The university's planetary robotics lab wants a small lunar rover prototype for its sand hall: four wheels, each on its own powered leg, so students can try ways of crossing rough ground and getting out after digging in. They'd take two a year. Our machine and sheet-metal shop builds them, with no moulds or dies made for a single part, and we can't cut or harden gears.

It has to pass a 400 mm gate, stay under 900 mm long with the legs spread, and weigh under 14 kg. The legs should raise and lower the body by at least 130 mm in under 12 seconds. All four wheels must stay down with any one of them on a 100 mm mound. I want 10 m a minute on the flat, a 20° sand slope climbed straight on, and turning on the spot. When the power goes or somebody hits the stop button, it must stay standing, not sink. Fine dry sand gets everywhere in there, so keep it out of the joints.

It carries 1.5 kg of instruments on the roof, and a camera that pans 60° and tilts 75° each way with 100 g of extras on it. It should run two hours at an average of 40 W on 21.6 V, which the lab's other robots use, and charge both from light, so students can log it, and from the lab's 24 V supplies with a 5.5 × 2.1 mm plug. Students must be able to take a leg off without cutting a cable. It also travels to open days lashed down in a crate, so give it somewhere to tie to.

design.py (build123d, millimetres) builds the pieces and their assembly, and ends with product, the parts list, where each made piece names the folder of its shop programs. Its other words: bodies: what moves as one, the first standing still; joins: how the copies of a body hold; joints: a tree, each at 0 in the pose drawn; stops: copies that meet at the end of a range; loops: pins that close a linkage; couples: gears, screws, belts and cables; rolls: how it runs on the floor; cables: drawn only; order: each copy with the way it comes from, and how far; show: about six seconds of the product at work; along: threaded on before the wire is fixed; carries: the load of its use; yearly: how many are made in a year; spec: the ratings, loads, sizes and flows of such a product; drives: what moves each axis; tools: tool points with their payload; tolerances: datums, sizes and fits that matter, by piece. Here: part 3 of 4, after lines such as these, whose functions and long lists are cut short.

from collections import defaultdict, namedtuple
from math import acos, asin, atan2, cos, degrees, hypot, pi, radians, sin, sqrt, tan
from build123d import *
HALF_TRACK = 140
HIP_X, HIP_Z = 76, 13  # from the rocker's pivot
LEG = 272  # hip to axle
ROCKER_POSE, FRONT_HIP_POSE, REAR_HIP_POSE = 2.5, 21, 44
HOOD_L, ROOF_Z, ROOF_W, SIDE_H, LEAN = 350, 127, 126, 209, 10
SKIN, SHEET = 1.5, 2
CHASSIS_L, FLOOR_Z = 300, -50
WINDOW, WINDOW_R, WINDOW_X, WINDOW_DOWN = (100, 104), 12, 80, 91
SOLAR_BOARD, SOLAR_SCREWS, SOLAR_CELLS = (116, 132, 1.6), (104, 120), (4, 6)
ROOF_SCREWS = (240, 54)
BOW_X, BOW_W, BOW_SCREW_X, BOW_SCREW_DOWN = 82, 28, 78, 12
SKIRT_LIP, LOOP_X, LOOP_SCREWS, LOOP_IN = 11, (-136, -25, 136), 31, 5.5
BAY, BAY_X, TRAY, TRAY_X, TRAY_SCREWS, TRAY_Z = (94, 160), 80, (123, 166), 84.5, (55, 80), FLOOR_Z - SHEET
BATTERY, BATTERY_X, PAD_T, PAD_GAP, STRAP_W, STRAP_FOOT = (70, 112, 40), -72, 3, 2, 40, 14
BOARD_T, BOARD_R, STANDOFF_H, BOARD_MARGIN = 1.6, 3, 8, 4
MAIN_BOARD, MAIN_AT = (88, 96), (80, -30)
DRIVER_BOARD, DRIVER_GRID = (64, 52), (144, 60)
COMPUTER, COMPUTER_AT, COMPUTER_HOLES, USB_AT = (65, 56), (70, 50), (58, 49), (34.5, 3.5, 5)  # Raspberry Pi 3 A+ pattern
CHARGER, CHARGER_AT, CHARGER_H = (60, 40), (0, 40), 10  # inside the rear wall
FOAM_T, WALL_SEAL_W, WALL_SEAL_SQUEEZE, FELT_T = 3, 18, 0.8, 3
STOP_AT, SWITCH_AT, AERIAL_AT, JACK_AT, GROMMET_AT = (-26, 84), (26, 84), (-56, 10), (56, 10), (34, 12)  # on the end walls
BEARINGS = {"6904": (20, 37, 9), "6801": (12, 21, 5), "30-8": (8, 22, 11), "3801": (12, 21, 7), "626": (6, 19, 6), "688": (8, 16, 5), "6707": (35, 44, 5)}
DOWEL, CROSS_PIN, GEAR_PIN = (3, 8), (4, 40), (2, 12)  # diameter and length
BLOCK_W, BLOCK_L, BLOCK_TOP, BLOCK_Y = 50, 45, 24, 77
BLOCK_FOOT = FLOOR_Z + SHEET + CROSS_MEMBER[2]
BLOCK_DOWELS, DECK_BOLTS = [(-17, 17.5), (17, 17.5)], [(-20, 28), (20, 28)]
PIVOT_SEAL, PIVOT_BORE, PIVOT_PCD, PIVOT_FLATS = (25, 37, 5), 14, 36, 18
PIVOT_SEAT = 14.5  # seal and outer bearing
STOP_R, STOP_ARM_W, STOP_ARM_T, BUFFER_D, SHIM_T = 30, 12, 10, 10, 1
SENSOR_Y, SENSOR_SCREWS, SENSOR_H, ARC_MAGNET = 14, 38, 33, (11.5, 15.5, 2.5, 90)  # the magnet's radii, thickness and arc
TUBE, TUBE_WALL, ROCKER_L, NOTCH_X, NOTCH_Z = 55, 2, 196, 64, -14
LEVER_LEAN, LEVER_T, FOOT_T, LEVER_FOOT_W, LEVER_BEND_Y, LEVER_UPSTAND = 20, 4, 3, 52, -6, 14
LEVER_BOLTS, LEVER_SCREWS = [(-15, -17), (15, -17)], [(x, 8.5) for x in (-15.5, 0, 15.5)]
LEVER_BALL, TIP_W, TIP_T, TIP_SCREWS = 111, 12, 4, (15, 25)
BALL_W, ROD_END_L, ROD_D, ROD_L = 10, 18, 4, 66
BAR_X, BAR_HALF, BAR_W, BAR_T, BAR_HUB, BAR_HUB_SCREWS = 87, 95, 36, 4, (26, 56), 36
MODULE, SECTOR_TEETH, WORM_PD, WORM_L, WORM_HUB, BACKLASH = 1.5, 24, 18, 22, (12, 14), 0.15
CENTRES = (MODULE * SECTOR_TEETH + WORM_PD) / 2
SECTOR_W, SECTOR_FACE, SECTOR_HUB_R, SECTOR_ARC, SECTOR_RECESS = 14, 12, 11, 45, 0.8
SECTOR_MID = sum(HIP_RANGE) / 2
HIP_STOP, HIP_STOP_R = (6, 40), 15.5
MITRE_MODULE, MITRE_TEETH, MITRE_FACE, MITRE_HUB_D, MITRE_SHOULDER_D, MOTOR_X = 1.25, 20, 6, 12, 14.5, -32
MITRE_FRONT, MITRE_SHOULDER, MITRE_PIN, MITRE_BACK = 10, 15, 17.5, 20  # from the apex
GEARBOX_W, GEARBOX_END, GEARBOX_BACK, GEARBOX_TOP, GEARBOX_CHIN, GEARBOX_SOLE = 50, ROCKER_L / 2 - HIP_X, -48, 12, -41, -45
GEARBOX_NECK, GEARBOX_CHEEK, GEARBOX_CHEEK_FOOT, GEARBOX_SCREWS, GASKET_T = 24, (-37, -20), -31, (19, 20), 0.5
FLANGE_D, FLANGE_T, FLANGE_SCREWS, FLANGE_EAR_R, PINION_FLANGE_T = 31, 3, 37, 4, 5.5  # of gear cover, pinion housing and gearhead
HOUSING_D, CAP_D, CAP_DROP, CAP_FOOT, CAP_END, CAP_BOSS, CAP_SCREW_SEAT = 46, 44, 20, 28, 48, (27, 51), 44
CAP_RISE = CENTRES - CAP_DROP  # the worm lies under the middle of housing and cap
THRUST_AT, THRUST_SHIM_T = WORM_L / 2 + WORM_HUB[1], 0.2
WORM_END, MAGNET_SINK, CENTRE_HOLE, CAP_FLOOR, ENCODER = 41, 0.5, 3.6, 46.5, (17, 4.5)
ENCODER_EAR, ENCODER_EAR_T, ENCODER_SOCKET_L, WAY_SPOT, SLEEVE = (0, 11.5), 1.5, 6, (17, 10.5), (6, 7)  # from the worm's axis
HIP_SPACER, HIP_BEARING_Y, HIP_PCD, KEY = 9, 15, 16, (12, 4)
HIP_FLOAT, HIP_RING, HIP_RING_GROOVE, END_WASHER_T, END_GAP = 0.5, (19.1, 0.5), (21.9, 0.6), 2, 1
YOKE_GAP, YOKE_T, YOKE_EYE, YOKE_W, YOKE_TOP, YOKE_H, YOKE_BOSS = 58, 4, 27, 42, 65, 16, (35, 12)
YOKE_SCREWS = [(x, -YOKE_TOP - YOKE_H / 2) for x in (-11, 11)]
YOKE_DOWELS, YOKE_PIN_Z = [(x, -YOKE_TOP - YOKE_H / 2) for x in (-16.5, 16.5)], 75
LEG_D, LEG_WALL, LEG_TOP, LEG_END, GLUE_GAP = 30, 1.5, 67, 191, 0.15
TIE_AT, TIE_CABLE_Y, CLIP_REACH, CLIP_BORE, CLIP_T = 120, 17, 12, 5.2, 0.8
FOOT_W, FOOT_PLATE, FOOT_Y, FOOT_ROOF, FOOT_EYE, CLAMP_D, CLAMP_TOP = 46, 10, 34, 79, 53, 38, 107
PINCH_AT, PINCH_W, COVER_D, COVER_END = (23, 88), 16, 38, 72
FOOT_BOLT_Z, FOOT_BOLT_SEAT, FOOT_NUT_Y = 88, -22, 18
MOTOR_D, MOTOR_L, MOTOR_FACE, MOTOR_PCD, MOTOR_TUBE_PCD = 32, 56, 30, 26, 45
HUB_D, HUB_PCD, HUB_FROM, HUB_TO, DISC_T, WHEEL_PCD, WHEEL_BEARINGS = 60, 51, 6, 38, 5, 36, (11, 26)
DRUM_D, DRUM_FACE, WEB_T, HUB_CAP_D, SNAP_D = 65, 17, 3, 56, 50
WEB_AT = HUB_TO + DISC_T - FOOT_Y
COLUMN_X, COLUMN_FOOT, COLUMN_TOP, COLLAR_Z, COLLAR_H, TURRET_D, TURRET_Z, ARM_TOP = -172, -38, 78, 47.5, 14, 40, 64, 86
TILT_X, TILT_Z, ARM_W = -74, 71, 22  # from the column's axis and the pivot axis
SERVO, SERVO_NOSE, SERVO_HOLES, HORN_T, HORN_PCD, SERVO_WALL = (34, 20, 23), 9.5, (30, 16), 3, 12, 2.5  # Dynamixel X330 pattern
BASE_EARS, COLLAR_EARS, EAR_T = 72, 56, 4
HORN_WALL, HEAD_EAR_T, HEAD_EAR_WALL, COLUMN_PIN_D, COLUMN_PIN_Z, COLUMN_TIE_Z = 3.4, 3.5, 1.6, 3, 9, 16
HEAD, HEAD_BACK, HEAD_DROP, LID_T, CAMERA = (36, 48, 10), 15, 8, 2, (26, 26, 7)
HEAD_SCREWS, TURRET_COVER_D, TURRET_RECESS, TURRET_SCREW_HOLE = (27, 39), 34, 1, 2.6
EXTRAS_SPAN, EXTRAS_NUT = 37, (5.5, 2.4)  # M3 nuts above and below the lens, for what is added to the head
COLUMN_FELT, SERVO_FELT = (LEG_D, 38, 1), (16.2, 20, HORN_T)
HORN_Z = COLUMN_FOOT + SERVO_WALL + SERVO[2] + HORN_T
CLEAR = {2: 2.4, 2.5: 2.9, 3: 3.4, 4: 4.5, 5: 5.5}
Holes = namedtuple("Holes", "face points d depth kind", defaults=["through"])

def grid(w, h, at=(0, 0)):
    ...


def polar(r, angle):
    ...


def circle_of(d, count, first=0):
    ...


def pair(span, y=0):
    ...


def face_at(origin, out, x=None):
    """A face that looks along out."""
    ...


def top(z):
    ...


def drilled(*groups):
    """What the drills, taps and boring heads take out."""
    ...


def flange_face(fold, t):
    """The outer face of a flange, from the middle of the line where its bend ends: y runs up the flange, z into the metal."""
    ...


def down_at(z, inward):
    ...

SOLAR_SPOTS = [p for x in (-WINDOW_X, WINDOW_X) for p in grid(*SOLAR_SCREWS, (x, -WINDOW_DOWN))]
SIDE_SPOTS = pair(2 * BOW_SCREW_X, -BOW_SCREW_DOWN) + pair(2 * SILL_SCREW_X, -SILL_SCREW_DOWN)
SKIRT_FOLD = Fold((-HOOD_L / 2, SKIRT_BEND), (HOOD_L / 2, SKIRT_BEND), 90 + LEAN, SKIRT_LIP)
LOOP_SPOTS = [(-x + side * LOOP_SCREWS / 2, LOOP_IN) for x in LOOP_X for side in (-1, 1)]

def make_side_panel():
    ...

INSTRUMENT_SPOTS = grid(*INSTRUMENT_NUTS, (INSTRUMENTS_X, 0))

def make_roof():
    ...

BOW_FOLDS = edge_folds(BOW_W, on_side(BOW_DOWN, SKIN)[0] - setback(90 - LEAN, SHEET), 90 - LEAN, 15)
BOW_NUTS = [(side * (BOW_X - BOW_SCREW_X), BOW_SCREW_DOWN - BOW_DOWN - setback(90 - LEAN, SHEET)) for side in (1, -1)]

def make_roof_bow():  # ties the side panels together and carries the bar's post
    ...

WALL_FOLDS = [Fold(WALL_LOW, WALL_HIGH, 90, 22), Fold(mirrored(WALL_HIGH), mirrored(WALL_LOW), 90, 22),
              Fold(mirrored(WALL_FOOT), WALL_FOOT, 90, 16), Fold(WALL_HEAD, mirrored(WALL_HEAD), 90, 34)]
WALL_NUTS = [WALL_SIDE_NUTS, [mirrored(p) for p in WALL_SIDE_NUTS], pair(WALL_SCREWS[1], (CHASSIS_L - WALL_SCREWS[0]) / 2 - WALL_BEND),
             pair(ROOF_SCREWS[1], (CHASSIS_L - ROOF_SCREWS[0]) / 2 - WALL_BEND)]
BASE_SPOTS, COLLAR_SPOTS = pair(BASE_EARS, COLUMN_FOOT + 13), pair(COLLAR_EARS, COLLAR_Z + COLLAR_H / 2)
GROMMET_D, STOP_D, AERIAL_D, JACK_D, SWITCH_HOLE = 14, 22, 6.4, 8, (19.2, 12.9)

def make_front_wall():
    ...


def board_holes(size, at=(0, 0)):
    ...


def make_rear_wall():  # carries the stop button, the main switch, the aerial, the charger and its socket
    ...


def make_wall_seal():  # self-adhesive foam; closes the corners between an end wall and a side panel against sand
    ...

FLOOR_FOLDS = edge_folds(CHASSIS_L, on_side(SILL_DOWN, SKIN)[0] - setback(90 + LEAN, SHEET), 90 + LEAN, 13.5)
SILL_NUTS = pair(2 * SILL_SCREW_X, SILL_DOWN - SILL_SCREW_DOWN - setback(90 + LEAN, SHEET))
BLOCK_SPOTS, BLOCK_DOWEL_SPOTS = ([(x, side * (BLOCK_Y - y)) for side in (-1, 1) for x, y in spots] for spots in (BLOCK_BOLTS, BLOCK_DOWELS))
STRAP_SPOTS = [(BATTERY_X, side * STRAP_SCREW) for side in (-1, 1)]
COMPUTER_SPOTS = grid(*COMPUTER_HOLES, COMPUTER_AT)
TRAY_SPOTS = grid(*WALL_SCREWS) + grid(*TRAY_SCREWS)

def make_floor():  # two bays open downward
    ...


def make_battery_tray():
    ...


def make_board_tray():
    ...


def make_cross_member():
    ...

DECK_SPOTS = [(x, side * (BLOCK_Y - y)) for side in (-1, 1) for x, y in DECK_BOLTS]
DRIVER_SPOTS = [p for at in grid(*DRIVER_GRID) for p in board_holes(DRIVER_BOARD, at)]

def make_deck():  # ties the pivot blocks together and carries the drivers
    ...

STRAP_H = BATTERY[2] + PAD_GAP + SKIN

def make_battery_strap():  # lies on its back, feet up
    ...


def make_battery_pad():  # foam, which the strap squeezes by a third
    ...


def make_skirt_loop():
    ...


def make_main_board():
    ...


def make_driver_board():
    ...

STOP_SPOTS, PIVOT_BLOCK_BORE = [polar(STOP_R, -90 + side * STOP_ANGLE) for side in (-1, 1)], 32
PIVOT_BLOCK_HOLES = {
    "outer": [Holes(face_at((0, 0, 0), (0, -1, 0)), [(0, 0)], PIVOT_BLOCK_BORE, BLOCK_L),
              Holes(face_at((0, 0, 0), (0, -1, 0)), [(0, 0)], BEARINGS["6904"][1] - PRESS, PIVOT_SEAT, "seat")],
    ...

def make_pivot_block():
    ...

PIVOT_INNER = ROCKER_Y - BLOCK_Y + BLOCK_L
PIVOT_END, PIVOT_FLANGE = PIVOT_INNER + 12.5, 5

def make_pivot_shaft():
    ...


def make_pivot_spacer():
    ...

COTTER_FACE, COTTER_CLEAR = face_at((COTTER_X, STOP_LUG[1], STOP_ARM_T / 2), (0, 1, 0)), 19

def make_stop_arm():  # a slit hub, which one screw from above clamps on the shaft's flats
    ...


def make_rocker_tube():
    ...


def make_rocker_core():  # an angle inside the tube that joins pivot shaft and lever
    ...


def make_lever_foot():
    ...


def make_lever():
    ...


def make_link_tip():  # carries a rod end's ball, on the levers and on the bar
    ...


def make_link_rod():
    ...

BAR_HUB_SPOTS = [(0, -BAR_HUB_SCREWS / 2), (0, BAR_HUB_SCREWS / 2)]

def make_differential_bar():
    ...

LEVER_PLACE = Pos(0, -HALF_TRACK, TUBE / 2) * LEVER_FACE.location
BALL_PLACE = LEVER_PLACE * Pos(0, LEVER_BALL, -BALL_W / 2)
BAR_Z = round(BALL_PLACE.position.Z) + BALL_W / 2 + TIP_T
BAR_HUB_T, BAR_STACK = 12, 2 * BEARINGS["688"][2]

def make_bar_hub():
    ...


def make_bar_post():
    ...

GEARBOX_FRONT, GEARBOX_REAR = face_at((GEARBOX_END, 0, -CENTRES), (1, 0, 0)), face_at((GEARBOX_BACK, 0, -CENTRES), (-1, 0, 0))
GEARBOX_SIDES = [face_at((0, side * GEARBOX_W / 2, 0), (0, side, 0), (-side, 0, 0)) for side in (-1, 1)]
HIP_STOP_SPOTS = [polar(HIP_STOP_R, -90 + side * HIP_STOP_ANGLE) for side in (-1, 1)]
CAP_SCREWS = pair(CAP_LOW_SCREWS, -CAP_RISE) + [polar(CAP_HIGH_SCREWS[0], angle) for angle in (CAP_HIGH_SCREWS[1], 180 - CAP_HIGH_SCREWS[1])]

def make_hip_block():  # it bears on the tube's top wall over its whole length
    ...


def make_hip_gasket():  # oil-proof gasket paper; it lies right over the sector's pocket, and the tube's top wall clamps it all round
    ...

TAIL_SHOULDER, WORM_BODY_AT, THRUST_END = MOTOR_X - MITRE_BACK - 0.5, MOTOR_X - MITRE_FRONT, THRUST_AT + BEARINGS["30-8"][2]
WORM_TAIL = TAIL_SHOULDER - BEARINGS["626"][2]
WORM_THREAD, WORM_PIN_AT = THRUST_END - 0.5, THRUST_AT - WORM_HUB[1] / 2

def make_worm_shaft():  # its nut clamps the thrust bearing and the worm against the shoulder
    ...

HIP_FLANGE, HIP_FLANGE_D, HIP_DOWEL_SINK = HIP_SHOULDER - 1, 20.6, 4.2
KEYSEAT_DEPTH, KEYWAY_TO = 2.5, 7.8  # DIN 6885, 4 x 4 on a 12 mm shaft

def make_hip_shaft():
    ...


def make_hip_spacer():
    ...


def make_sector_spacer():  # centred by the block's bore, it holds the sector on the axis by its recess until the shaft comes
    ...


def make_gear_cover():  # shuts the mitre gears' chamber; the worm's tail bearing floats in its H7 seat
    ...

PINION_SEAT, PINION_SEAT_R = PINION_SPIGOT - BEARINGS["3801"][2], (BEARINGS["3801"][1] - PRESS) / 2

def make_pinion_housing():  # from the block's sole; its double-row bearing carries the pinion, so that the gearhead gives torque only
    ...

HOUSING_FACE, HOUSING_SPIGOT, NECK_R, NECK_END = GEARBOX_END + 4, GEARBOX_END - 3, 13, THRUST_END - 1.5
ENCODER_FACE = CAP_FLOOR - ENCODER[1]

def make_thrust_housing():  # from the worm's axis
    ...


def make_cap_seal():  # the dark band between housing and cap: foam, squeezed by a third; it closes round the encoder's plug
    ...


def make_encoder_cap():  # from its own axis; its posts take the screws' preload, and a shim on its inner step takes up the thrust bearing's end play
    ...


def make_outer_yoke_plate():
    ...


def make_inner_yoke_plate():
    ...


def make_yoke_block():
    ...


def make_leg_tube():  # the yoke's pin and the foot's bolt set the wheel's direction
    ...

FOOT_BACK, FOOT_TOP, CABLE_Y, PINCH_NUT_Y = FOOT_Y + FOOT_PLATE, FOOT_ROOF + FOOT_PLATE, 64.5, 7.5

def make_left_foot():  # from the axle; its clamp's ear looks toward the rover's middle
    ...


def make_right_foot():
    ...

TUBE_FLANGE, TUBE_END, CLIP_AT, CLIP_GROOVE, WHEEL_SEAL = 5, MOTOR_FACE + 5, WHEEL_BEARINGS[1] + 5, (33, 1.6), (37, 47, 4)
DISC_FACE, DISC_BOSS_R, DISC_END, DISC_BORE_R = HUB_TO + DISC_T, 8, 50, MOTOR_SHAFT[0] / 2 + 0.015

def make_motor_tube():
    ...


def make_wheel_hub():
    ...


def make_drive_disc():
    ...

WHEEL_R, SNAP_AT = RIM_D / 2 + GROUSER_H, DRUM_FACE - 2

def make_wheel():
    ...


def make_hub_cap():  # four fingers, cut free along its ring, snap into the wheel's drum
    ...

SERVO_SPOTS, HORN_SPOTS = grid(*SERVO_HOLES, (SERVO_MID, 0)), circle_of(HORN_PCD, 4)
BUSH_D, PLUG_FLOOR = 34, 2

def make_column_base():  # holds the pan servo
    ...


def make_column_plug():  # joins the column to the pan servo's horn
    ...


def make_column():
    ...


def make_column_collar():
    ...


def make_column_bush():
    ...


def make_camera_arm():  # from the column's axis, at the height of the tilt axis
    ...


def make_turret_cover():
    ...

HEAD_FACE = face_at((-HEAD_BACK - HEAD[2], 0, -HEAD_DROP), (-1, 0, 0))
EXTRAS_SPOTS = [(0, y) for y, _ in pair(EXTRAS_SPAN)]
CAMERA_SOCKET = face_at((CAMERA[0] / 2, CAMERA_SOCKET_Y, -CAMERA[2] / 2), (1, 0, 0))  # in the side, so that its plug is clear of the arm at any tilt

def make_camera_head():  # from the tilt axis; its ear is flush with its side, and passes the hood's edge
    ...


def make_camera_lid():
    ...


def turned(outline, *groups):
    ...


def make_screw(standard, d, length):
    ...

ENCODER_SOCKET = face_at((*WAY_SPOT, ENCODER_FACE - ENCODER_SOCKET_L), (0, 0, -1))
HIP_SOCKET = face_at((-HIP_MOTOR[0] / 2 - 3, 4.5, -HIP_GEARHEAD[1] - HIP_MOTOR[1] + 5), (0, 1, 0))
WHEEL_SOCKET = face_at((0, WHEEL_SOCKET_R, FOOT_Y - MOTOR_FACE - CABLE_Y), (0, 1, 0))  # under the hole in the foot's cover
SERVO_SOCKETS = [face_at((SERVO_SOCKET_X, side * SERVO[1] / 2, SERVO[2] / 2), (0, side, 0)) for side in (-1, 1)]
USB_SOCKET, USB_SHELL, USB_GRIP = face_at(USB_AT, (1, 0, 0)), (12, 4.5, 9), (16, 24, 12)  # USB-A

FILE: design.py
def make_angle_sensor():
    with BuildPart() as sensor:
        Box(SENSOR_SCREWS + 8, 7, 2, align=(Align.CENTER, Align.CENTER, Align.MIN))
        Box(16, 7, SENSOR_H, align=(Align.CENTER, Align.CENTER, Align.MIN))
        add(drilled(Holes(top(2), pair(SENSOR_SCREWS), CLEAR[3], 2)), mode=Mode.SUBTRACT)
    return sensor.part


STOP_BACK, STOP_PROUD = 38, 35


def make_stop_button():  # its mushroom stands 10 beyond the hood, where a palm strikes it
    return turned([(0, -STOP_BACK), (STOP_D / 2 - 1, -STOP_BACK), (STOP_D / 2 - 1, -12), (STOP_D / 2, -12), (STOP_D / 2, 0), (14.5, 0), (14.5, 12, 1), (9, 12), (9, 22),
                   (20, 22), (20, STOP_PROUD, 5), (0, STOP_PROUD)])


def make_main_switch():
    with BuildPart() as switch:
        for size, z in (((7.8, 4.8, 6.1), -17.1), ((19, 12.7, 11), -11), ((21, 15, 2), 0), ((16, 10, 2), 2)):
            with Locations((0, 0, z)):
                Box(*size, align=(Align.CENTER, Align.CENTER, Align.MIN))
        with BuildSketch(Plane.XZ):
            Polygon((-9.5, -8), (9.5, -8), (10.1, -SHEET), (-10.1, -SHEET), align=None)
        extrude(amount=3, both=True)
    return switch.part


def make_aerial():
    return turned([(0, -10), (AERIAL_D / 2, -10), (AERIAL_D / 2, 0), (4.5, 0), (4, 24, 1.5), (0, 24)])


def make_charging_socket():  # for a 5.5 x 2.1 plug
    return turned([(0, -14), (JACK_D / 2 - 1, -14), (JACK_D / 2 - 1, -10), (JACK_D / 2, -10), (JACK_D / 2, 0), (5, 0), (5, 2, 0.5), (2.8, 2), (2.8, -8), (1, -8),
                   (1, 0, 0.3), (0, 0)])


def make_cable_tie():  # round a 30 mm tube and the cables along it
    with BuildPart() as tie:
        with BuildSketch():
            for grow, mode in ((1, Mode.ADD), (0, Mode.SUBTRACT)):
                Circle(LEG_D / 2 + grow, mode=mode)
                with Locations((0, TIE_CABLE_Y - 2)):
                    RectangleRounded(6 + 2 * grow, 7 + 2 * grow, 1.3 + grow, mode=mode)
            with Locations(polar(LEG_D / 2 + 2.5, 60)):
                Rectangle(4, 5, 60)
        extrude(amount=3.6)
    return tie.part


def make_cable_clip():
    with BuildPart() as clip:
        r = CLIP_BORE / 2 + CLIP_T
        with BuildSketch():
            SlotCenterPoint((CLIP_REACH / 4, 0), (0, 0), 10)
            Rectangle(CLIP_REACH, 10, align=(Align.MIN, Align.CENTER))
            Circle(2.65, mode=Mode.SUBTRACT)
        extrude(amount=2 * CLIP_T)
        with Locations(face_at((CLIP_REACH, 0, r), (0, 1, 0))):
            Cylinder(r, 10)
            Cylinder(CLIP_BORE / 2, 10, mode=Mode.SUBTRACT)
    return clip.part


def make_grommet(bore, hole):
    r = hole / 2
    return turned([(bore / 2, -2), (r + 1.5, -2, 0.6), (r + 1.5, 0), (r, 0), (r, SHEET), (r + 1.5, SHEET), (r + 1.5, SHEET + 2, 0.6), (bore / 2, SHEET + 2)])


# ================================================================ Where the links stand
def axle(end, angle):
    """The axle in its rocker, x and z."""
    return end * (HIP_X + LEG * sin(radians(angle))), HIP_Z - LEG * cos(radians(angle))


FRONT_AXLE, REAR_AXLE = axle(-1, FRONT_HIP_POSE), axle(1, REAR_HIP_POSE)
NEAR_TILT = atan2(REAR_AXLE[1] - FRONT_AXLE[1], REAR_AXLE[0] - FRONT_AXLE[0])
PIVOT_RISE = FRONT_AXLE[0] * sin(NEAR_TILT) - FRONT_AXLE[1] * cos(NEAR_TILT)
BODY = Pos(0, 0, WHEEL_R + PIVOT_RISE) * Rot(0, degrees(NEAR_TILT) + ROCKER_POSE, 0)
SIDES = {"near": BODY, "far": BODY * Rot(0, 0, 180)}  # -y is outboard
ROCKERS = {side: at * Rot(0, -ROCKER_POSE, 0) for side, at in SIDES.items()}
HIPS = {"near front": ("near", -1), "near rear": ("near", 1), "far front": ("far", 1), "far rear": ("far", -1)}
FLIP = Rot(180, 0, 0)


def point(frame, *xyz):
    return (frame * Pos(*xyz)).position


def heading(frame, *xyz):
    return (point(frame, *xyz) - frame.position).normalized()

def gearbox_frame(hip):
    side, end = HIPS[hip]
    return ROCKERS[side] * Pos(end * HIP_X, -HALF_TRACK, HIP_Z) * Rot(0, 0, 90 - 90 * end)


def reach_floor(frame, crouch=0):
    """The angle at which the wheel of the hip at frame stands on the floor."""
    return degrees(acos((frame.position.Z - crouch - WHEEL_R) / LEG) - asin(heading(frame, 1, 0, 0).Z))


def hip_angle(hip):
    return reach_floor(gearbox_frame(hip))


def leg_frame(hip):
    side, end = HIPS[hip]
    return ROCKERS[side] * Pos(end * HIP_X, -HALF_TRACK, HIP_Z) * Rot(0, -end * hip_angle(hip), 0)


BALLS = {side: at * BALL_PLACE for side, at in ROCKERS.items()}
BAR_TURN = degrees(asin(BALL_PLACE.position.Z * sin(radians(ROCKER_POSE)) / BAR_HALF))
BAR = BODY * Pos(BAR_X, 0, BAR_Z) * Rot(0, 0, -BAR_TURN)
BAR_TIPS = {side: BAR * Rot(0, 0, turn) * Pos(0, BAR_HALF, -TIP_T) for side, turn in (("near", 180), ("far", 0))}
COLUMN, TILT = BODY * Pos(COLUMN_X, 0, 0), BODY * Pos(COLUMN_X + TILT_X, 0, TILT_Z)

# ================================================================ Assembly: each copy's place, body and step
# Screws, and nuts without a nylon ring, are set with medium thread locker; worms and mitre gears are greased.
# Doweled pieces are matched sets: each yoke with its hip shaft, and the cross member with both pivot blocks, is first screwed together on the bench.
# Its dowel holes are drilled and reamed through both pieces for the press fit; it is then marked and parted, and the plate's holes are opened to H7.
# Every lead comes with its plugs on: the round plugs of hips and wheels are drawn through the pivot's liner one by one, and the flat ones pass the pivot's bearings.
# An encoder's plug goes on through the hip block's sleeve; those of camera and servos go out through the front wall before its split grommet is fitted.
places, order, joins, bodies, named = defaultdict(list), [], [], defaultdict(list, body=[]), {}


def place(piece, body, at):
    places[piece].append(at)
    bodies[body].append(f"{piece}-{len(places[piece])}")
    return bodies[body][-1]


def step(steps, names, frame, way=(0, 0, 1), travel=40):
    steps.append({"put": names, "from": heading(frame, *way), "travel": travel})


def put(steps, piece, body, at, way=(0, 0, 1), travel=40):
    """One copy; way is in its own axes."""
    name = place(piece, body, at)
    step(steps, [name], at, way, travel)
    return name


def put_all(steps, piece, body, face, spots, travel=30):
    """Copies on a face, which come along its normal."""
    names = [place(piece, body, face * Pos(*spot)) for spot in spots]
    step(steps, names, face, travel=travel)
    return names


def join(names, host, how):
    joins.extend([name, host, how] for name in ([names] if isinstance(names, str) else names))


def group(steps, name, inner, frame, way=(0, 0, 1), travel=100):
    steps.append({"group": name, "steps": inner})
    step(steps, ["@" + name], frame, way, travel)


def put_bearing(steps, size, inner_body, outer_body, at, way=(0, 0, 1), travel=40):
    rings = [place(f"Bearing {size} inner ring", inner_body, at), place(f"Bearing {size} outer ring", outer_body, at)]
    step(steps, rings, at, way, travel)
    return rings


def clinch(steps, d, host, face, spots):
    join(put_all(steps, f"Clinch nut M{d}", "body", face, spots, 8), host, "press")


def flange_nuts(steps, d, host, frame, fold, spots, t=SHEET):
    clinch(steps, d, host, frame * flange_face(fold, t).offset(t).location, spots)


def gear_pin(steps, body, at, host):
    """Through a hub and its shaft, along x."""
    join(put(steps, "Gear pin", body, at * face_at((-GEAR_PIN[1] / 2, 0, 0), (1, 0, 0)).location, travel=20), host, "press")


def build_floor():
    steps, at = [], BODY * Pos(0, 0, FLOOR_Z)
    floor = put(steps, "Floor", "body", at)
    for fold in FLOOR_FOLDS:
        flange_nuts(steps, 4, floor, at, fold, SILL_NUTS)
    put(steps, "Cross member", "body", at * Pos(0, 0, SHEET))
    for side, frame in SIDES.items():
        inner, block_at, rocker = [], frame * Pos(0, -BLOCK_Y, 0), f"{side} rocker"
        block, axis = put(inner, "Pivot block", "body", block_at), block_at * Rot(-90, 0, 0)
        width = BEARINGS["6904"][2]
        join(put_bearing(inner, "6904", rocker, "body", axis * Pos(0, 0, PIVOT_SEAT - width), (0, 0, -1))[1], block, "press")
        join(put(inner, "Pivot seal", "body", axis, (0, 0, -1)), block, "press")
        put(inner, "Pivot spacer", rocker, axis * Pos(0, 0, PIVOT_SEAT), travel=50)
        join(put_bearing(inner, "6904", rocker, "body", axis * Pos(0, 0, BLOCK_L - width))[1], block, "press")
        face = block_at * PIVOT_BLOCK_HOLES["inner"][1].face.location
        pins = put_all(inner, "Stop pin", "body", face * Pos(0, 0, -10), STOP_SPOTS)
        named[side, "buffers"] = put_all(inner, "Stop buffer", "body", face, STOP_SPOTS)
        join(pins, block, "press")
        for buffer, pin in zip(named[side, "buffers"], pins):
            join(buffer, pin, "press")
        join(put_all(inner, "Dowel", "body", block_at * Pos(0, 0, BLOCK_FOOT + DOWEL[1] / 2) * FLIP, [(x, -y) for x, y in BLOCK_DOWELS]), block, "press")
        group(steps, f"{side} pivot block", inner, BODY)
    put_all(steps, "Button screw M5x16", "body", at * FLIP, BLOCK_SPOTS)
    return steps


def fit_trays(steps):
    power, boards, at = [], [], BODY * Pos(0, 0, TRAY_Z)
    battery = at * Pos(BATTERY_X, 0, SHEET)
    clinch(power, 4, put(power, "Battery tray", "body", at), at * FLIP, STRAP_SPOTS)
    put(power, "Battery", "body", battery, travel=80)
    pad = put(power, "Battery pad", "body", battery * Pos(0, 0, BATTERY[2] + PAD_GAP - PAD_T))
    join(pad, put(power, "Battery strap", "body", battery * Pos(0, 0, STRAP_H) * FLIP, (0, 0, -1), 80), "glue")
    put_all(power, "Button screw M4x6", "body", at * Pos(0, 0, SHEET + SKIN), STRAP_SPOTS)
    tray = put(boards, "Board tray", "body", at)
    for size, piece, spot, spots, screw in ((3, "Main board", MAIN_AT, board_holes(MAIN_BOARD, MAIN_AT), "Button screw M3x6"),
                                            (2.5, "Computer", COMPUTER_AT, COMPUTER_SPOTS, "Cap screw M2.5x6")):
        join(put_all(boards, f"Standoff M{size}", "body", at, spots), tray, "press")
        named[piece] = put(boards, piece, "body", at * Pos(*spot, STANDOFF_H))
        put_all(boards, screw, "body", at * Pos(0, 0, STANDOFF_H + BOARD_T), spots)
    join(put(boards, "USB plug", "body", at * Pos(*COMPUTER_AT, STANDOFF_H) * USB_SOCKET.location), named["Computer"], "press")
    for name, inner in (("battery tray", power), ("board tray", boards)):
        group(steps, name, inner, BODY, (0, 0, -1), 100)
    put_all(steps, "Button screw M4x10", "body", at * FLIP, TRAY_SPOTS)


def driver_frame(hip):
    x, y = (DRIVER_GRID[0] / 2 * (-1 if "front" in hip else 1), DRIVER_GRID[1] / 2 * (-1 if "near" in hip else 1))
    return BODY * Pos(x, y, BLOCK_TOP + STANDOFF_H) * Rot(0, 0, 180 * (x > 0))


def fit_deck(steps):
    inner, at = [], BODY * Pos(0, 0, BLOCK_TOP)
    deck = put(inner, "Deck", "body", at)
    join(put_all(inner, "Standoff M3", "body", at, DRIVER_SPOTS), deck, "press")
    for hip in HIPS:
        put(inner, "Driver board", "body", driver_frame(hip))
    put_all(inner, "Button screw M3x6", "body", at * Pos(0, 0, STANDOFF_H + BOARD_T), DRIVER_SPOTS)
    group(steps, "deck", inner, BODY)
    put_all(steps, "Button screw M4x10", "body", at * Pos(0, 0, SHEET), DECK_SPOTS)


WALLS = {piece: frame * face_at((-CHASSIS_L / 2, 0, 0), (1, 0, 0)).location for piece, frame in zip(("Front wall", "Rear wall"), SIDES.values())}


def fit_walls(steps):
    for piece, at in WALLS.items():
        inner = []
        named[piece] = wall = put(inner, piece, "body", at)
        for fold, spots in zip(WALL_FOLDS, WALL_NUTS):
            flange_nuts(inner, 4, wall, at, fold, spots)
        if piece == "Front wall":
            clinch(inner, 4, wall, at * Pos(0, 0, SHEET), BASE_SPOTS + COLLAR_SPOTS)
            join(put(inner, "Grommet", "body", at * Pos(*GROMMET_AT)), wall, "snap")
        else:
            join(put(inner, "Main switch", "body", at * Pos(*SWITCH_AT) * FLIP), wall, "snap")
            for part, nut, spot in (("Stop button", "Stop button nut", STOP_AT), ("Aerial", "Aerial nut", AERIAL_AT), ("Charging socket", "Socket nut", JACK_AT)):
                put(inner, part, "body", at * Pos(*spot) * FLIP)
                put(inner, nut, "body", at * Pos(*spot, SHEET))
            join(put_all(inner, "Standoff M3", "body", at, board_holes(CHARGER, CHARGER_AT)), wall, "press")
            put(inner, "Charger", "body", at * Pos(*CHARGER_AT, STANDOFF_H))
            put_all(inner, "Button screw M3x6", "body", at * Pos(0, 0, STANDOFF_H + BOARD_T), board_holes(CHARGER, CHARGER_AT))
        group(steps, piece.lower(), inner, at, (0, 0, -1), 60)


PANELS = {side: frame * Rot(0, 0, 180) * Pos(0, ROOF_W / 2, ROOF_Z) * Rot(90 + LEAN, 0, 0) for side, frame in SIDES.items()}  # z looks inward


def panel_screws(steps, at, spots, screw):
    spots = [(-x, y) for x, y in spots]
    put_all(steps, "Washer M4", "body", at * Rot(0, 180, 0), spots)
    put_all(steps, screw, "body", at * Rot(0, 180, 0) * Pos(0, 0, 0.8), spots)


def fit_side(steps, side):
    inner, at = [], PANELS[side]
    panel = put(inner, "Side panel", "body", at)
    flange_nuts(inner, 3, panel, at, SKIRT_FOLD, LOOP_SPOTS, SKIN)
    join(put(inner, "Pivot felt", "body", at * Pos(0, -down_at(0, -FELT_T / 2), -FELT_T), (0, 0, -1)), panel, "glue")
    lip = at * flange_face(SKIRT_FOLD, SKIN).location
    for x in LOOP_X:
        put(inner, "Skirt loop", "body", lip * Pos(-x, LOOP_IN), (0, 0, -1))
    put_all(inner, "Black button screw M3x8", "body", lip * Pos(0, 0, -3) * Rot(0, 180, 0), [(-x, y) for x, y in LOOP_SPOTS])
    for x in (-WINDOW_X, WINDOW_X):
        solar = at * Pos(x, -WINDOW_DOWN, SKIN)
        board, cells = place("Solar board", "body", solar), place("Solar cells", "body", solar)
        step(inner, [board, cells], at)
        join(cells, board, "glue")
    middle = [spot for spot in SOLAR_SPOTS if abs(spot[0]) < WINDOW_X]
    panel_screws(inner, at, middle, "Button screw M4x10")
    put_all(inner, "Lock nut M4", "body", at * Pos(0, 0, SKIN + SOLAR_BOARD[2]), middle)
    group(steps, f"{side} side", inner, at, (0, 0, -1), 60)
    panel_screws(steps, at, [spot for spot in SOLAR_SPOTS if spot not in middle], "Button screw M4x10")


def fit_sides(steps):
    fit_side(steps, "far")
    for side, frame in SIDES.items():
        inner, at = [], frame * Pos(BOW_X, 0, ROOF_Z - SKIN) * FLIP
        bow = put(inner, "Roof bow", "body", at)
        for fold, spot in zip(BOW_FOLDS, BOW_NUTS):
            flange_nuts(inner, 4, bow, at, fold, [spot])
        if side == "near":
            clinch(inner, 5, bow, at * Pos(0, 0, SHEET), [(BAR_X - BOW_X, 0)])
        group(steps, "rear bow" if side == "near" else "front bow", inner, BODY, (0, -1, 0), 160)
    panel_screws(steps, PANELS["far"], SIDE_SPOTS, "Button screw M4x8")
    fit_side(steps, "near")
    panel_screws(steps, PANELS["near"], SIDE_SPOTS, "Button screw M4x8")
    for piece, at in WALLS.items():
        seals = [place("Wall seal", "body", at * turn) for turn in (Pos(0, 0, -FOAM_T), Rot(0, 180, 0))]
        step(steps, seals, at, (0, 0, -1))
        join(seals, named[piece], "glue")


def hip_motor_frame(hip):
    """The sockets of both motors look the same way across the rocker."""
    return gearbox_frame(hip) * Pos(MOTOR_X, 0, GEARBOX_SOLE - PINION_FLANGE_T) * Rot(0, 0, 90 - 90 * HIPS[hip][1])


def housing_frame(hip):
    """On the worm's axis, under the hip's; z looks outward along the rocker."""
    return gearbox_frame(hip) * face_at((0, 0, -CENTRES), (1, 0, 0)).location


def fit_hip(steps, hip):
    (side, end), frame = HIPS[hip], gearbox_frame(hip)
    rocker, leg, worm_body, motor_body = f"{side} rocker", f"{hip} leg", f"{hip} worm", f"{hip} motor shaft"
    worm_turn = -SECTOR_TEETH * (hip_angle(hip) - SECTOR_MID)
    worm_at = frame * face_at((0, 0, -CENTRES), (1, 0, 0), (0, 0, 1)).location * Rot(0, 0, worm_turn)
    housing_at, cover_at = housing_frame(hip), frame * GEARBOX_REAR.location
    cap_at = housing_at * Pos(0, CAP_RISE)
    shaft_at = leg_frame(hip) * face_at((0, -YOKE_GAP / 2, 0), (0, 1, 0), (0, 0, -1)).location
    sector_at = frame * Rot(0, -hip_angle(hip), 0) * face_at((0, 0, 0), (0, 1, 0), (0, 0, -1)).location * Rot(0, 0, SECTOR_MID - SECTOR_ARC)
    box, worm_set, cap_set, sector_set, shaft_set, pinion_set, motor_set = [], [], [], [], [], [], []

    block = put(box, "Hip block", rocker, frame)
    join(put(box, "Cable sleeve", rocker, housing_at * Pos(*WAY_SPOT, GEARBOX_BACK), travel=80), block, "glue")
    worm_shaft = put(worm_set, "Worm shaft", worm_body, worm_at)
    worm = put(worm_set, "Worm", worm_body, worm_at, travel=60)
    gear_pin(worm_set, worm_body, worm_at * Pos(0, 0, WORM_PIN_AT), worm)
    put(worm_set, "Thrust housing", rocker, housing_at)
    put_bearing(worm_set, "30-8", worm_body, rocker, worm_at * Pos(0, 0, THRUST_AT))
    put(worm_set, "Thin nut M8", worm_body, worm_at * Pos(0, 0, THRUST_END))
    join(put(worm_set, "Magnet", worm_body, worm_at * Pos(0, 0, WORM_END - MAGNET_SINK)), worm_shaft, "glue")
    group(box, f"{hip} worm set", worm_set, housing_at, travel=110)
    put(box, "Cap seal", rocker, housing_at * Pos(0, 0, HOUSING_FACE))
    put(cap_set, "Encoder cap", rocker, cap_at)
    encoder = put(cap_set, "Hip encoder", rocker, housing_at, (0, 0, -1))
    put(cap_set, "Button screw M3x6", rocker, housing_at * Pos(*ENCODER_EAR, ENCODER_FACE - ENCODER_EAR_T) * FLIP)
    put(cap_set, "Thrust shim", rocker, housing_at * Pos(0, 0, THRUST_END), (0, 0, -1))  # picked to leave 0.05 of end play at most; grease holds it on the step
    join(put(cap_set, "Encoder plug", rocker, housing_at * ENCODER_SOCKET.location), encoder, "press")
    group(box, f"{hip} cap", cap_set, cap_at, travel=40)
    put_all(box, "Cap screw M3x30", rocker, cap_at * Pos(0, 0, CAP_SCREW_SEAT), CAP_SCREWS, 45)
    worm_gear = put(box, "Mitre gear", worm_body, worm_at * Pos(0, 0, MOTOR_X), (0, 0, -1))
    gear_pin(box, worm_body, worm_at * Pos(0, 0, MOTOR_X - MITRE_PIN), worm_gear)
    join(put_bearing(box, "626", worm_body, rocker, worm_at * Pos(0, 0, WORM_TAIL), (0, 0, -1))[0], worm_shaft, "press")
    put(box, "Gear cover", rocker, cover_at)
    put_all(box, "Button screw M3x8", rocker, cover_at * Pos(0, 0, FLANGE_T), pair(FLANGE_SCREWS))
    sector = put(sector_set, "Worm sector", leg, sector_at)
    put(sector_set, "Key", leg, shaft_at * face_at((6 - KEYSEAT_DEPTH, 0, YOKE_GAP / 2), (1, 0, 0), (0, 0, 1)).location, (1, 0, 0), 20)
    group(box, f"{hip} sector", sector_set, frame, travel=40)
    join(put_all(box, "Hip stop pin", rocker, frame * GEARBOX_SIDES[0].location * Pos(0, 0, -HIP_STOP[1]), HIP_STOP_SPOTS, 50), block, "press")
    # Both bearings go into the block on the bench: the left one is pressed by its outer ring, the right one slides in. The shaft is a slip fit in them.
    for way in (-1, 1):
        outward = frame * face_at((0, 0, 0), (0, way, 0)).location
        put(box, "Sector spacer", leg, outward)
        outer_ring = put_bearing(box, "6801", leg, rocker, outward * Pos(0, 0, HIP_BEARING_Y))[1]
        if way < 0:
            join(outer_ring, block, "press")
            put(box, "Hip retaining ring", rocker, outward * Pos(0, 0, HIP_BEARING_Y + BEARINGS["6801"][2]))
    put(box, "Felt ring", rocker, shaft_at * Pos(0, 0, YOKE_GAP / 2 + GEARBOX_W / 2 - 4))
    join(put(box, "Hip gasket", rocker, frame * Pos(0, 0, GEARBOX_TOP)), block, "glue")
    group(steps, f"{hip} gearbox", box, frame, (1, 0, 0), 90)
    put_all(steps, "Black button screw M3x8", rocker, frame * Pos(0, 0, GEARBOX_TOP + GASKET_T + TUBE_WALL), grid(*GEARBOX_SCREWS))

    shaft = put(shaft_set, "Hip shaft", leg, shaft_at)
    join(put_all(shaft_set, "Dowel", leg, shaft_at * Pos(0, 0, HIP_DOWEL_SINK) * FLIP, pair(HIP_PCD)), shaft, "press")
    put(shaft_set, "Felt washer", leg, shaft_at, (0, 0, -1))
    group(steps, f"{hip} shaft", shaft_set, shaft_at, (0, 0, -1), 80)
    put(steps, "Hip spacer", leg, shaft_at * Pos(0, 0, YOKE_GAP - HIP_SPACER))

    sole, case_at, spin = frame * Pos(MOTOR_X, 0, GEARBOX_SOLE), hip_motor_frame(hip), Rot(0, 0, 180 / MITRE_TEETH - worm_turn)
    motor_at = sole * Pos(0, 0, -PINION_FLANGE_T)
    pinion_housing = put(pinion_set, "Pinion housing", rocker, sole * Rot(0, 0, 90))
    rings = put_bearing(pinion_set, "3801", motor_body, rocker, sole * Pos(0, 0, PINION_SEAT))
    motor_gear = put(pinion_set, "Mitre pinion", motor_body, frame * Pos(MOTOR_X, 0, -CENTRES) * spin)
    for ring, host in zip(rings, (motor_gear, pinion_housing)):
        join(ring, host, "press")
    motor = [place("Hip gearhead", rocker, case_at), place("Hip gearhead shaft", motor_body, motor_at * spin), place("Hip motor", rocker, case_at)]
    step(motor_set, motor, motor_at)
    group(motor_set, f"{hip} pinion", pinion_set, frame, travel=40)
    group(steps, f"{hip} motor", motor_set, frame, (0, 0, -1), 40)
    put_all(steps, "Cap screw M3x16", rocker, motor_at * Pos(0, 0, -FLANGE_T) * FLIP, [(0, y) for y, _ in pair(FLANGE_SCREWS)])
    join(put(steps, "Hip plug", rocker, case_at * HIP_SOCKET.location, travel=10), motor[2], "press")
    named[hip] = {"worm": worm, "sector": sector, "worm gear": worm_gear, "motor gear": motor_gear, "hip motor": motor[:2]}


def axle_frame(hip):
    """On the foot's face; z looks outboard."""
    return leg_frame(hip) * face_at((0, FOOT_Y, -LEG), (0, -1, 0)).location


def wheel_frame(hip):
    """Turned so that a grouser stands on the floor."""
    at = axle_frame(hip)
    return Plane(at.position, x_dir=(0, 0, 1), z_dir=heading(at, 0, 0, 1)).location


def fit_leg(steps, hip):
    (side, end), frame, leg, wheel = HIPS[hip], leg_frame(hip), f"{hip} leg", f"{hip} wheel"
    at, spun, inner, drive, hub_set = axle_frame(hip), wheel_frame(hip), [], [], []
    block = put(inner, "Yoke block", leg, frame * Pos(0, 0, -YOKE_TOP))
    tube = put(inner, "Leg tube", leg, frame * Pos(0, 0, -LEG_END), (0, 0, -1))
    join(put(inner, "Cross pin", leg, frame * face_at((-CROSS_PIN[1] / 2, 0, -YOKE_PIN_Z), (1, 0, 0)).location, travel=50), block, "press")
    foot = put(inner, "Left foot" if end < 0 else "Right foot", leg, frame * Pos(0, 0, -LEG), (0, 0, -1))
    join(tube, block, "glue")
    join(tube, foot, "clamp")
    tie = place("Cable tie", leg, frame * Pos(0, 0, -TIE_AT))
    inner.append({"put": [tie], "in_place": "tied"})
    join(tie, tube, "tie")
    pinch = frame * Pos(-end * PINCH_AT[0], 0, PINCH_AT[1] - LEG)
    put(inner, "Nut M4", leg, pinch * Rot(-90, 0, 0) * Pos(0, 0, PINCH_NUT_Y), (-end, 0, 0), 20)
    bolt = frame * face_at((0, 0, FOOT_BOLT_Z - LEG), (0, -1, 0), (0, 0, 1)).location
    put(inner, "Nut M4", leg, bolt * FLIP * Pos(0, 0, FOOT_NUT_Y), (-1, 0, 0), 20)
    for screw, seat in (("Button screw M4x45", bolt * Pos(0, 0, -FOOT_BOLT_SEAT)), ("Cap screw M4x20", pinch * Rot(90, 0, 0) * Pos(0, 0, PINCH_W / 2))):
        put(inner, "Washer M4", leg, seat)
        put(inner, screw, leg, seat * Pos(0, 0, 0.8), travel=50)

    put(drive, "Motor tube", leg, at)
    motor = [place("Wheel gearmotor", leg, at * Pos(0, 0, MOTOR_FACE)), place("Wheel gearmotor shaft", wheel, spun * Pos(0, 0, MOTOR_FACE))]
    step(drive, motor, at, (0, 0, -1), 70)
    put_all(drive, "Button screw M3x10", leg, at * Pos(0, 0, TUBE_END), circle_of(MOTOR_PCD, 4))
    hub = put(hub_set, "Wheel hub", wheel, spun)
    for z, way in zip(WHEEL_BEARINGS, (-1, 1)):
        join(put_bearing(hub_set, "6707", leg, wheel, spun * Pos(0, 0, z), (0, 0, way))[1], hub, "press")
    join(put(hub_set, "Wheel seal", wheel, spun * Pos(0, 0, HUB_FROM + 0.5), (0, 0, -1)), hub, "press")
    group(drive, f"{hip} hub", hub_set, at, travel=60)
    put(drive, "Circlip", leg, at * Pos(0, 0, CLIP_AT))
    put(drive, "Drive disc", wheel, spun)
    put_all(drive, "Countersunk screw M3x12", wheel, spun * Pos(0, 0, DISC_FACE), circle_of(HUB_PCD, 4))
    group(inner, f"{hip} wheel drive", drive, at, travel=60)
    put_all(inner, "Cap screw M3x14", leg, at * Pos(0, 0, -FOOT_PLATE) * FLIP, circle_of(MOTOR_TUBE_PCD, 4, 45))

    outer, back = (frame * face_at((0, way * YOKE_GAP / 2, 0), (0, way, 0), (-way, 0, 0)).location for way in (-1, 1))
    put(steps, "Outer yoke plate", leg, outer)
    put_all(steps, "Button screw M3x8", leg, outer * Pos(0, 0, YOKE_T), circle_of(HIP_PCD, 6))
    put(steps, "Inner yoke plate", leg, back)
    put(steps, "Large washer M5", leg, back * Pos(0, 0, YOKE_T))
    put(steps, "Cable clip", leg, back * Pos(0, 0, YOKE_T + END_WASHER_T) * Rot(0, 0, 90 - 90 * end))
    put(steps, "Hex screw M5x12", leg, back * Pos(0, 0, YOKE_T + END_WASHER_T + 2 * CLIP_T))  # a spanner reaches it between rocker and hood
    group(steps, leg, inner, frame, (0, 0, -1), 60)
    join(put_all(steps, "Dowel", leg, outer * Pos(0, 0, YOKE_T - DOWEL[1]), YOKE_DOWELS), block, "press")
    for face in (outer, back):
        put_all(steps, "Button screw M4x12", leg, face * Pos(0, 0, YOKE_T), YOKE_SCREWS)
    join(put(steps, "Wheel plug", leg, at * Pos(0, 0, MOTOR_FACE) * WHEEL_SOCKET.location, travel=15), motor[0], "press")
    named[hip]["wheel motor"] = motor


def fit_rocker(steps, side):
    inner, rocker, at = [], f"{side} rocker", ROCKERS[side] * Pos(0, -HALF_TRACK, 0)
    shaft_at = at * face_at((0, TUBE / 2, 0), (0, 1, 0)).location
    tube = put(inner, "Rocker tube", rocker, at)
    put(inner, "Rocker core", rocker, at, (1, 0, 0), 130)
    join(put(inner, "Rocker grommet", rocker, at * Pos(0, 0, -TUBE / 2), (0, 0, -1)), tube, "snap")
    shaft = put(inner, "Pivot shaft", rocker, shaft_at)
    join(put(inner, "Cable liner", rocker, shaft_at * Pos(0, 0, -6), travel=110), shaft, "glue")
    put_all(inner, "Cap screw M4x16", rocker, shaft_at * Pos(0, 0, PIVOT_FLANGE), circle_of(PIVOT_PCD, 4, 45))
    for hip in HIPS:
        if hip.startswith(side):
            fit_hip(inner, hip)
    for hip in HIPS:
        if hip.startswith(side):
            fit_leg(inner, hip)
    group(steps, f"{side} suspension", inner, at, (0, -1, 0), 130)
    shim, part = shaft_at * Pos(0, 0, PIVOT_INNER) * Rot(0, 0, 180), []
    arm_at, path = shim * Pos(0, 0, SHIM_T), [heading(shim, 0, 0, 1) * 14, heading(BODY, 0, 0, 1) * 190]
    steps.append({"put": [place("Shim ring", rocker, shim)], "path": path})
    named[side, "Stop arm"] = arm = put(part, "Stop arm", rocker, arm_at)
    join(put(part, "Arc magnet", rocker, arm_at * Pos(0, 0, STOP_ARM_T) * Rot(0, 0, -90 - ARC_MAGNET[3] / 2)), arm, "glue")
    steps += [{"group": f"{side} stop arm", "steps": part}, {"put": [f"@{side} stop arm"], "path": path}]
    put(steps, "Cap screw M4x30", rocker, arm_at * COTTER_FACE.location)  # driven straight down through the deck's hatch
    join(arm, shaft, "clamp")
    sensor = SIDES[side] * Pos(0, -SENSOR_Y, BLOCK_FOOT)
    put(steps, "Angle sensor", "body", sensor, travel=190)
    put_all(steps, "Button screw M3x6", "body", sensor * Pos(0, 0, 2), pair(SENSOR_SCREWS), 8)

def fit_camera(steps):
    base, arm, head = [], [], []
    put(base, "Column base", "body", COLUMN * Pos(0, 0, COLUMN_FOOT))
    pan_at = COLUMN * Pos(0, 0, COLUMN_FOOT + SERVO_WALL) * Rot(0, 0, 90)
    named["pan"] = [place("Servo case", "body", pan_at), place("Servo horn", "column", pan_at)]
    step(base, named["pan"], pan_at)
    join(put(base, "Servo felt", "body", pan_at * Pos(0, 0, SERVO[2])), named["pan"][0], "glue")
    put_all(base, "Cap screw M2x8", "body", pan_at * Pos(0, 0, -SERVO_WALL) * FLIP, SERVO_SPOTS)
    join(put(base, "Servo plug", "body", pan_at * SERVO_SOCKETS[1].location, travel=15), named["pan"][0], "press")
    put(base, "Column plug", "column", COLUMN * Pos(0, 0, HORN_Z))
    put_all(base, "Cap screw M2x6", "column", COLUMN * Pos(0, 0, HORN_Z + HORN_WALL), HORN_SPOTS)
    column = put(base, "Column", "column", COLUMN * Pos(0, 0, HORN_Z + PLUG_FLOOR))
    join(put(base, "Spring pin", "column", COLUMN * face_at((LEG_D / 2, 0, HORN_Z + COLUMN_PIN_Z), (-1, 0, 0)).location), column, "press")
    tie = place("Cable tie", "column", COLUMN * Pos(0, 0, COLUMN_TIE_Z) * Rot(0, 0, 90))
    base.append({"put": [tie], "in_place": "tied"})
    join(tie, column, "tie")
    felt = put(base, "Column felt", "body", COLUMN * Pos(0, 0, COLLAR_Z - COLUMN_FELT[2]))
    join(felt, put(base, "Column collar", "body", COLUMN * Pos(0, 0, COLLAR_Z)), "glue")
    put(base, "Column bush", "body", COLUMN * Pos(0, 0, COLLAR_Z))

    tilt_at = TILT * face_at((0, -SERVO[2] / 2, 0), (0, 1, 0)).location
    turret = put(arm, "Camera arm", "column", COLUMN * Pos(0, 0, TILT_Z))
    join(turret, column, "glue")
    join(put(arm, "Column felt", "column", COLUMN * Pos(0, 0, TURRET_Z - COLUMN_FELT[2]), (0, 0, -1)), turret, "glue")
    put(arm, "Turret cover", "column", COLUMN * Pos(0, 0, ARM_TOP - TURRET_RECESS))
    put(arm, "Tapping screw 2.2x6.5", "column", COLUMN * Pos(0, 0, ARM_TOP - TURRET_RECESS + SKIN))
    named["tilt"] = [place("Servo case", "column", tilt_at), place("Servo horn", "head", tilt_at)]
    step(arm, named["tilt"], tilt_at)
    join(put(arm, "Servo felt", "column", tilt_at * Pos(0, 0, SERVO[2])), named["tilt"][0], "glue")
    put_all(arm, "Cap screw M2x8", "column", tilt_at * Pos(0, 0, -SERVO_WALL) * FLIP, SERVO_SPOTS)
    join(put(arm, "Servo plug", "column", tilt_at * SERVO_SOCKETS[0].location, travel=15), named["tilt"][0], "press")
    put(head, "Camera head", "head", TILT)
    face = TILT * HEAD_FACE.location
    camera = put(head, "Camera", "head", face)
    put_all(head, "Nut M3", "head", face * Pos(0, 0, -EXTRAS_NUT[1]), EXTRAS_SPOTS)
    put(head, "Camera lid", "head", face)
    put_all(head, "Tapping screw 2.2x6.5", "head", face * Pos(0, 0, LID_T), grid(*HEAD_SCREWS))
    put_all(head, "Button screw M3x6", "head", face * Pos(0, 0, LID_T), EXTRAS_SPOTS)  # until extras take their place
    join(put(head, "Camera plug", "head", face * CAMERA_SOCKET.location, travel=15), camera, "press")
    group(arm, "camera head", head, tilt_at, travel=50)
    put_all(arm, "Cap screw M2x4", "head", tilt_at * Pos(0, 0, SERVO[2] + HORN_T + HEAD_EAR_WALL), HORN_SPOTS)
    group(base, "camera arm", arm, BODY, travel=40)
    join(put(base, "Cross pin", "column", COLUMN * face_at((0, -CROSS_PIN[1] / 2, TILT_Z), (0, 1, 0)).location, travel=50), column, "press")
    group(steps, "camera column", base, BODY, (-1, 0, 0), 60)
    put_all(steps, "Button screw M4x10", "body", WALLS["Front wall"] * Pos(0, 0, -EAR_T) * Rot(0, 180, 0), BASE_SPOTS + COLLAR_SPOTS)


def fit_differential(steps):
    cover, at = [], BODY * Pos(0, 0, ROOF_Z - SKIN)
    clinch(cover, 4, put(cover, "Roof", "body", at), at * FLIP, INSTRUMENT_SPOTS)
    group(steps, "roof", cover, BODY, travel=40)
    put_all(steps, "Button screw M4x6", "body", BODY * Pos(0, 0, ROOF_Z), grid(*ROOF_SCREWS) + INSTRUMENT_SPOTS)  # the latter keep sand out of the nuts
    inner, post = [], BODY * Pos(BAR_X, 0, ROOF_Z)
    put(steps, "Bar post", "body", post)
    hub = put(inner, "Bar hub", "bar", BAR)
    for z in (-BAR_STACK, -BAR_STACK / 2):
        join(put_bearing(inner, "688", "body", "bar", BAR * Pos(0, 0, z))[1], hub, "press")
    put(inner, "Differential bar", "bar", BAR)
    put_all(inner, "Black button screw M4x12", "bar", BAR * Pos(0, 0, BAR_T), BAR_HUB_SPOTS)
    tip_spots = [(0, -back) for back in TIP_SCREWS]
    for tip in BAR_TIPS.values():
        put(inner, "Link tip", "bar", tip, (0, 0, -1))
        put_all(inner, "Button screw M3x8", "bar", tip * Rot(0, 180, 0), tip_spots)
    group(steps, "bar set", inner, BODY, travel=40)
    put(steps, "Washer M5", "body", BODY * Pos(BAR_X, 0, BAR_Z))
    put(steps, "Button screw M5x25", "body", BODY * Pos(BAR_X, 0, BAR_Z + 1))
    for side, frame in ROCKERS.items():
        lever, rod, rocker, rod_body = [], [], f"{side} rocker", f"{side} rod"
        foot, face = frame * Pos(0, -HALF_TRACK, TUBE / 2), frame * LEVER_PLACE
        put(lever, "Lever foot", rocker, foot)
        put(lever, "Lever", rocker, face * Pos(0, 0, -LEVER_T), (0, 0, -1))
        put_all(lever, "Button screw M3x8", rocker, face * Pos(0, 0, FOOT_T), LEVER_SCREWS)
        put(lever, "Link tip", rocker, face * Pos(0, LEVER_BALL))
        put_all(lever, "Button screw M3x8", rocker, face * Pos(0, LEVER_BALL, TIP_T), tip_spots)
        group(steps, f"{side} lever", lever, frame, (0, -1, 0.2), 60)
        put_all(steps, "Black button screw M5x12", rocker, foot * Pos(0, 0, FOOT_T), LEVER_BOLTS)

        ends = ((BALLS[side], rocker), (BAR_TIPS[side] * Pos(0, 0, -BALL_W / 2), "bar"))
        run = (ends[1][0].position - ends[0][0].position).normalized()
        put(rod, "Link rod", rod_body, Plane((ends[0][0].position + ends[1][0].position - run * ROD_L) / 2, z_dir=run).location)
        for (ball, body), along in zip(ends, (run, -run)):
            stud = heading(ball, 0, 0, 1)
            eye = Plane(ball.position, x_dir=along, z_dir=stud - along * stud.dot(along)).location
            put(rod, "Jam nut M4", rod_body, eye * face_at((ROD_END_L, 0, 0), (1, 0, 0)).location, (0, 0, -1))
            step(rod, [place("Rod end eye", rod_body, eye), place("Rod end ball", body, ball)], eye, (-1, 0, 0))
        sideways = heading(ends[0][0], 0, 0, 1).cross(heading(BODY, 0, 0, 1))
        steps += [{"group": f"{side} link", "steps": rod}, {"put": [f"@{side} link"], "path": [sideways * sideways.dot(run) * 16,
                                                                                               heading(SIDES[side], 0, -1, 0) * 60]}]
        for ball, body in ends:
            put(steps, "Button screw M3x20", body, ball * Pos(0, 0, BALL_W / 2 + TIP_T))
            put(steps, "Lock nut M3", body, ball * FLIP * Pos(0, 0, BALL_W / 2), travel=10)


def fit_wheels(steps):
    for hip in HIPS:
        at, body = wheel_frame(hip) * Pos(0, 0, FOOT_Y), f"{hip} wheel"
        named[hip]["wheel"] = wheel = put(steps, "Wheel", body, at, travel=80)
        put_all(steps, "Button screw M4x8", body, at * Pos(0, 0, WEB_AT + WEB_T), circle_of(WHEEL_PCD, 4, 45))
        join(put(steps, "Hub cap", body, at * Pos(0, 0, DRUM_FACE)), wheel, "snap")


def copies(piece, shape):
    return [at * shape for at in places[piece]]


order += build_floor()
fit_deck(order)
fit_walls(order)
fit_sides(order)
fit_trays(order)
for side in SIDES:
    fit_rocker(order, side)
fit_camera(order)
fit_differential(order)
fit_wheels(order)

if __name__ == "__main__":
    assembly = Compound(children=[
        *copies("Side panel", make_side_panel()),  # Side panel
        *copies("Roof", make_roof()),  # Roof
        *copies("Front wall", make_front_wall()),  # Front wall
        *copies("Rear wall", make_rear_wall()),  # Rear wall
        *copies("Floor", make_floor()),  # Floor
        *copies("Battery tray", make_battery_tray()),  # Battery tray
        *copies("Board tray", make_board_tray()),  # Board tray
        *copies("Roof bow", make_roof_bow()),  # Roof bow
        *copies("Cross member", make_cross_member()),  # Cross member
        *copies("Deck", make_deck()),  # Deck
        *copies("Battery strap", make_battery_strap()),  # Battery strap
        *copies("Battery pad", make_battery_pad()),  # Battery pad
        *copies("Wall seal", make_wall_seal()),  # Wall seal
        *copies("Skirt loop", make_skirt_loop()),  # Skirt loop
        *copies("Main board", make_main_board()),  # Main board
        *copies("Driver board", make_driver_board()),  # Driver board
        *copies("Pivot block", make_pivot_block()),  # Pivot block
        *copies("Pivot shaft", make_pivot_shaft()),  # Pivot shaft
        *copies("Pivot spacer", make_pivot_spacer()),  # Pivot spacer
        *copies("Stop arm", make_stop_arm()),  # Stop arm
        *copies("Rocker tube", make_rocker_tube()),  # Rocker tube
        *copies("Rocker core", make_rocker_core()),  # Rocker core
        *copies("Lever foot", make_lever_foot()),  # Lever foot
        *copies("Lever", make_lever()),  # Lever
        *copies("Link tip", make_link_tip()),  # Link tip
        *copies("Link rod", make_link_rod()),  # Link rod
        *copies("Differential bar", make_differential_bar()),  # Differential bar
        *copies("Bar hub", make_bar_hub()),  # Bar hub
        *copies("Bar post", make_bar_post()),  # Bar post
        *copies("Hip block", make_hip_block()),  # Hip block
        *copies("Hip gasket", make_hip_gasket()),  # Hip gasket
        *copies("Worm shaft", make_worm_shaft()),  # Worm shaft
        *copies("Gear cover", make_gear_cover()),  # Gear cover
        *copies("Pinion housing", make_pinion_housing()),  # Pinion housing
        *copies("Hip shaft", make_hip_shaft()),  # Hip shaft
        *copies("Hip spacer", make_hip_spacer()),  # Hip spacer
        *copies("Sector spacer", make_sector_spacer()),  # Sector spacer
        *copies("Thrust housing", make_thrust_housing()),  # Thrust housing
        *copies("Encoder cap", make_encoder_cap()),  # Encoder cap
        *copies("Cap seal", make_cap_seal()),  # Cap seal
        *copies("Outer yoke plate", make_outer_yoke_plate()),  # Outer yoke plate
        *copies("Inner yoke plate", make_inner_yoke_plate()),  # Inner yoke plate
        *copies("Yoke block", make_yoke_block()),  # Yoke block
        *copies("Leg tube", make_leg_tube()),  # Leg tube
        *copies("Left foot", make_left_foot()),  # Left foot
        *copies("Right foot", make_right_foot()),  # Right foot
        *copies("Motor tube", make_motor_tube()),  # Motor tube
        *copies("Wheel hub", make_wheel_hub()),  # Wheel hub
        *copies("Drive disc", make_drive_disc()),  # Drive disc
        *copies("Wheel", make_wheel()),  # Wheel
        *copies("Hub cap", make_hub_cap()),  # Hub cap
        *copies("Column base", make_column_base()),  # Column base
        *copies("Column plug", make_column_plug()),  # Column plug
        *copies("Column", make_column()),  # Column
        *copies("Column collar", make_column_collar()),  # Column collar
        *copies("Column bush", make_column_bush()),  # Column bush
        *copies("Camera arm", make_camera_arm()),  # Camera arm
        *copies("Turret cover", make_turret_cover()),  # Turret cover
        *copies("Camera head", make_camera_head()),  # Camera head
        *copies("Camera lid", make_camera_lid()),  # Camera lid
        *copies("Black button screw M3x8", make_screw("ISO7380", 3, 8)),  # Black button screw M3x8
        *copies("Black button screw M4x12", make_screw("ISO7380", 4, 12)),  # Black button screw M4x12
        *copies("Black button screw M5x12", make_screw("ISO7380", 5, 12)),  # Black button screw M5x12
        *copies("Button screw M3x10", make_screw("ISO7380", 3, 10)),  # Button screw M3x10
        *copies("Button screw M3x20", make_screw("ISO7380", 3, 20)),  # Button screw M3x20
        *copies("Button screw M3x6", make_screw("ISO7380", 3, 6)),  # Button screw M3x6
        *copies("Button screw M3x8", make_screw("ISO7380", 3, 8)),  # Button screw M3x8
        *copies("Button screw M4x10", make_screw("ISO7380", 4, 10)),  # Button screw M4x10
        *copies("Button screw M4x12", make_screw("ISO7380", 4, 12)),  # Button screw M4x12
        *copies("Button screw M4x45", make_screw("ISO7380", 4, 45)),  # Button screw M4x45
        *copies("Button screw M4x6", make_screw("ISO7380", 4, 6)),  # Button screw M4x6
        *copies("Button screw M4x8", make_screw("ISO7380", 4, 8)),  # Button screw M4x8
        *copies("Button screw M5x16", make_screw("ISO7380", 5, 16)),  # Button screw M5x16
        *copies("Button screw M5x25", make_screw("ISO7380", 5, 25)),  # Button screw M5x25
        *copies("Cap screw M2.5x6", make_screw("ISO4762", 2.5, 6)),  # Cap screw M2.5x6
        *copies("Cap screw M2x4", make_screw("ISO4762", 2, 4)),  # Cap screw M2x4
        *copies("Cap screw M2x6", make_screw("ISO4762", 2, 6)),  # Cap screw M2x6
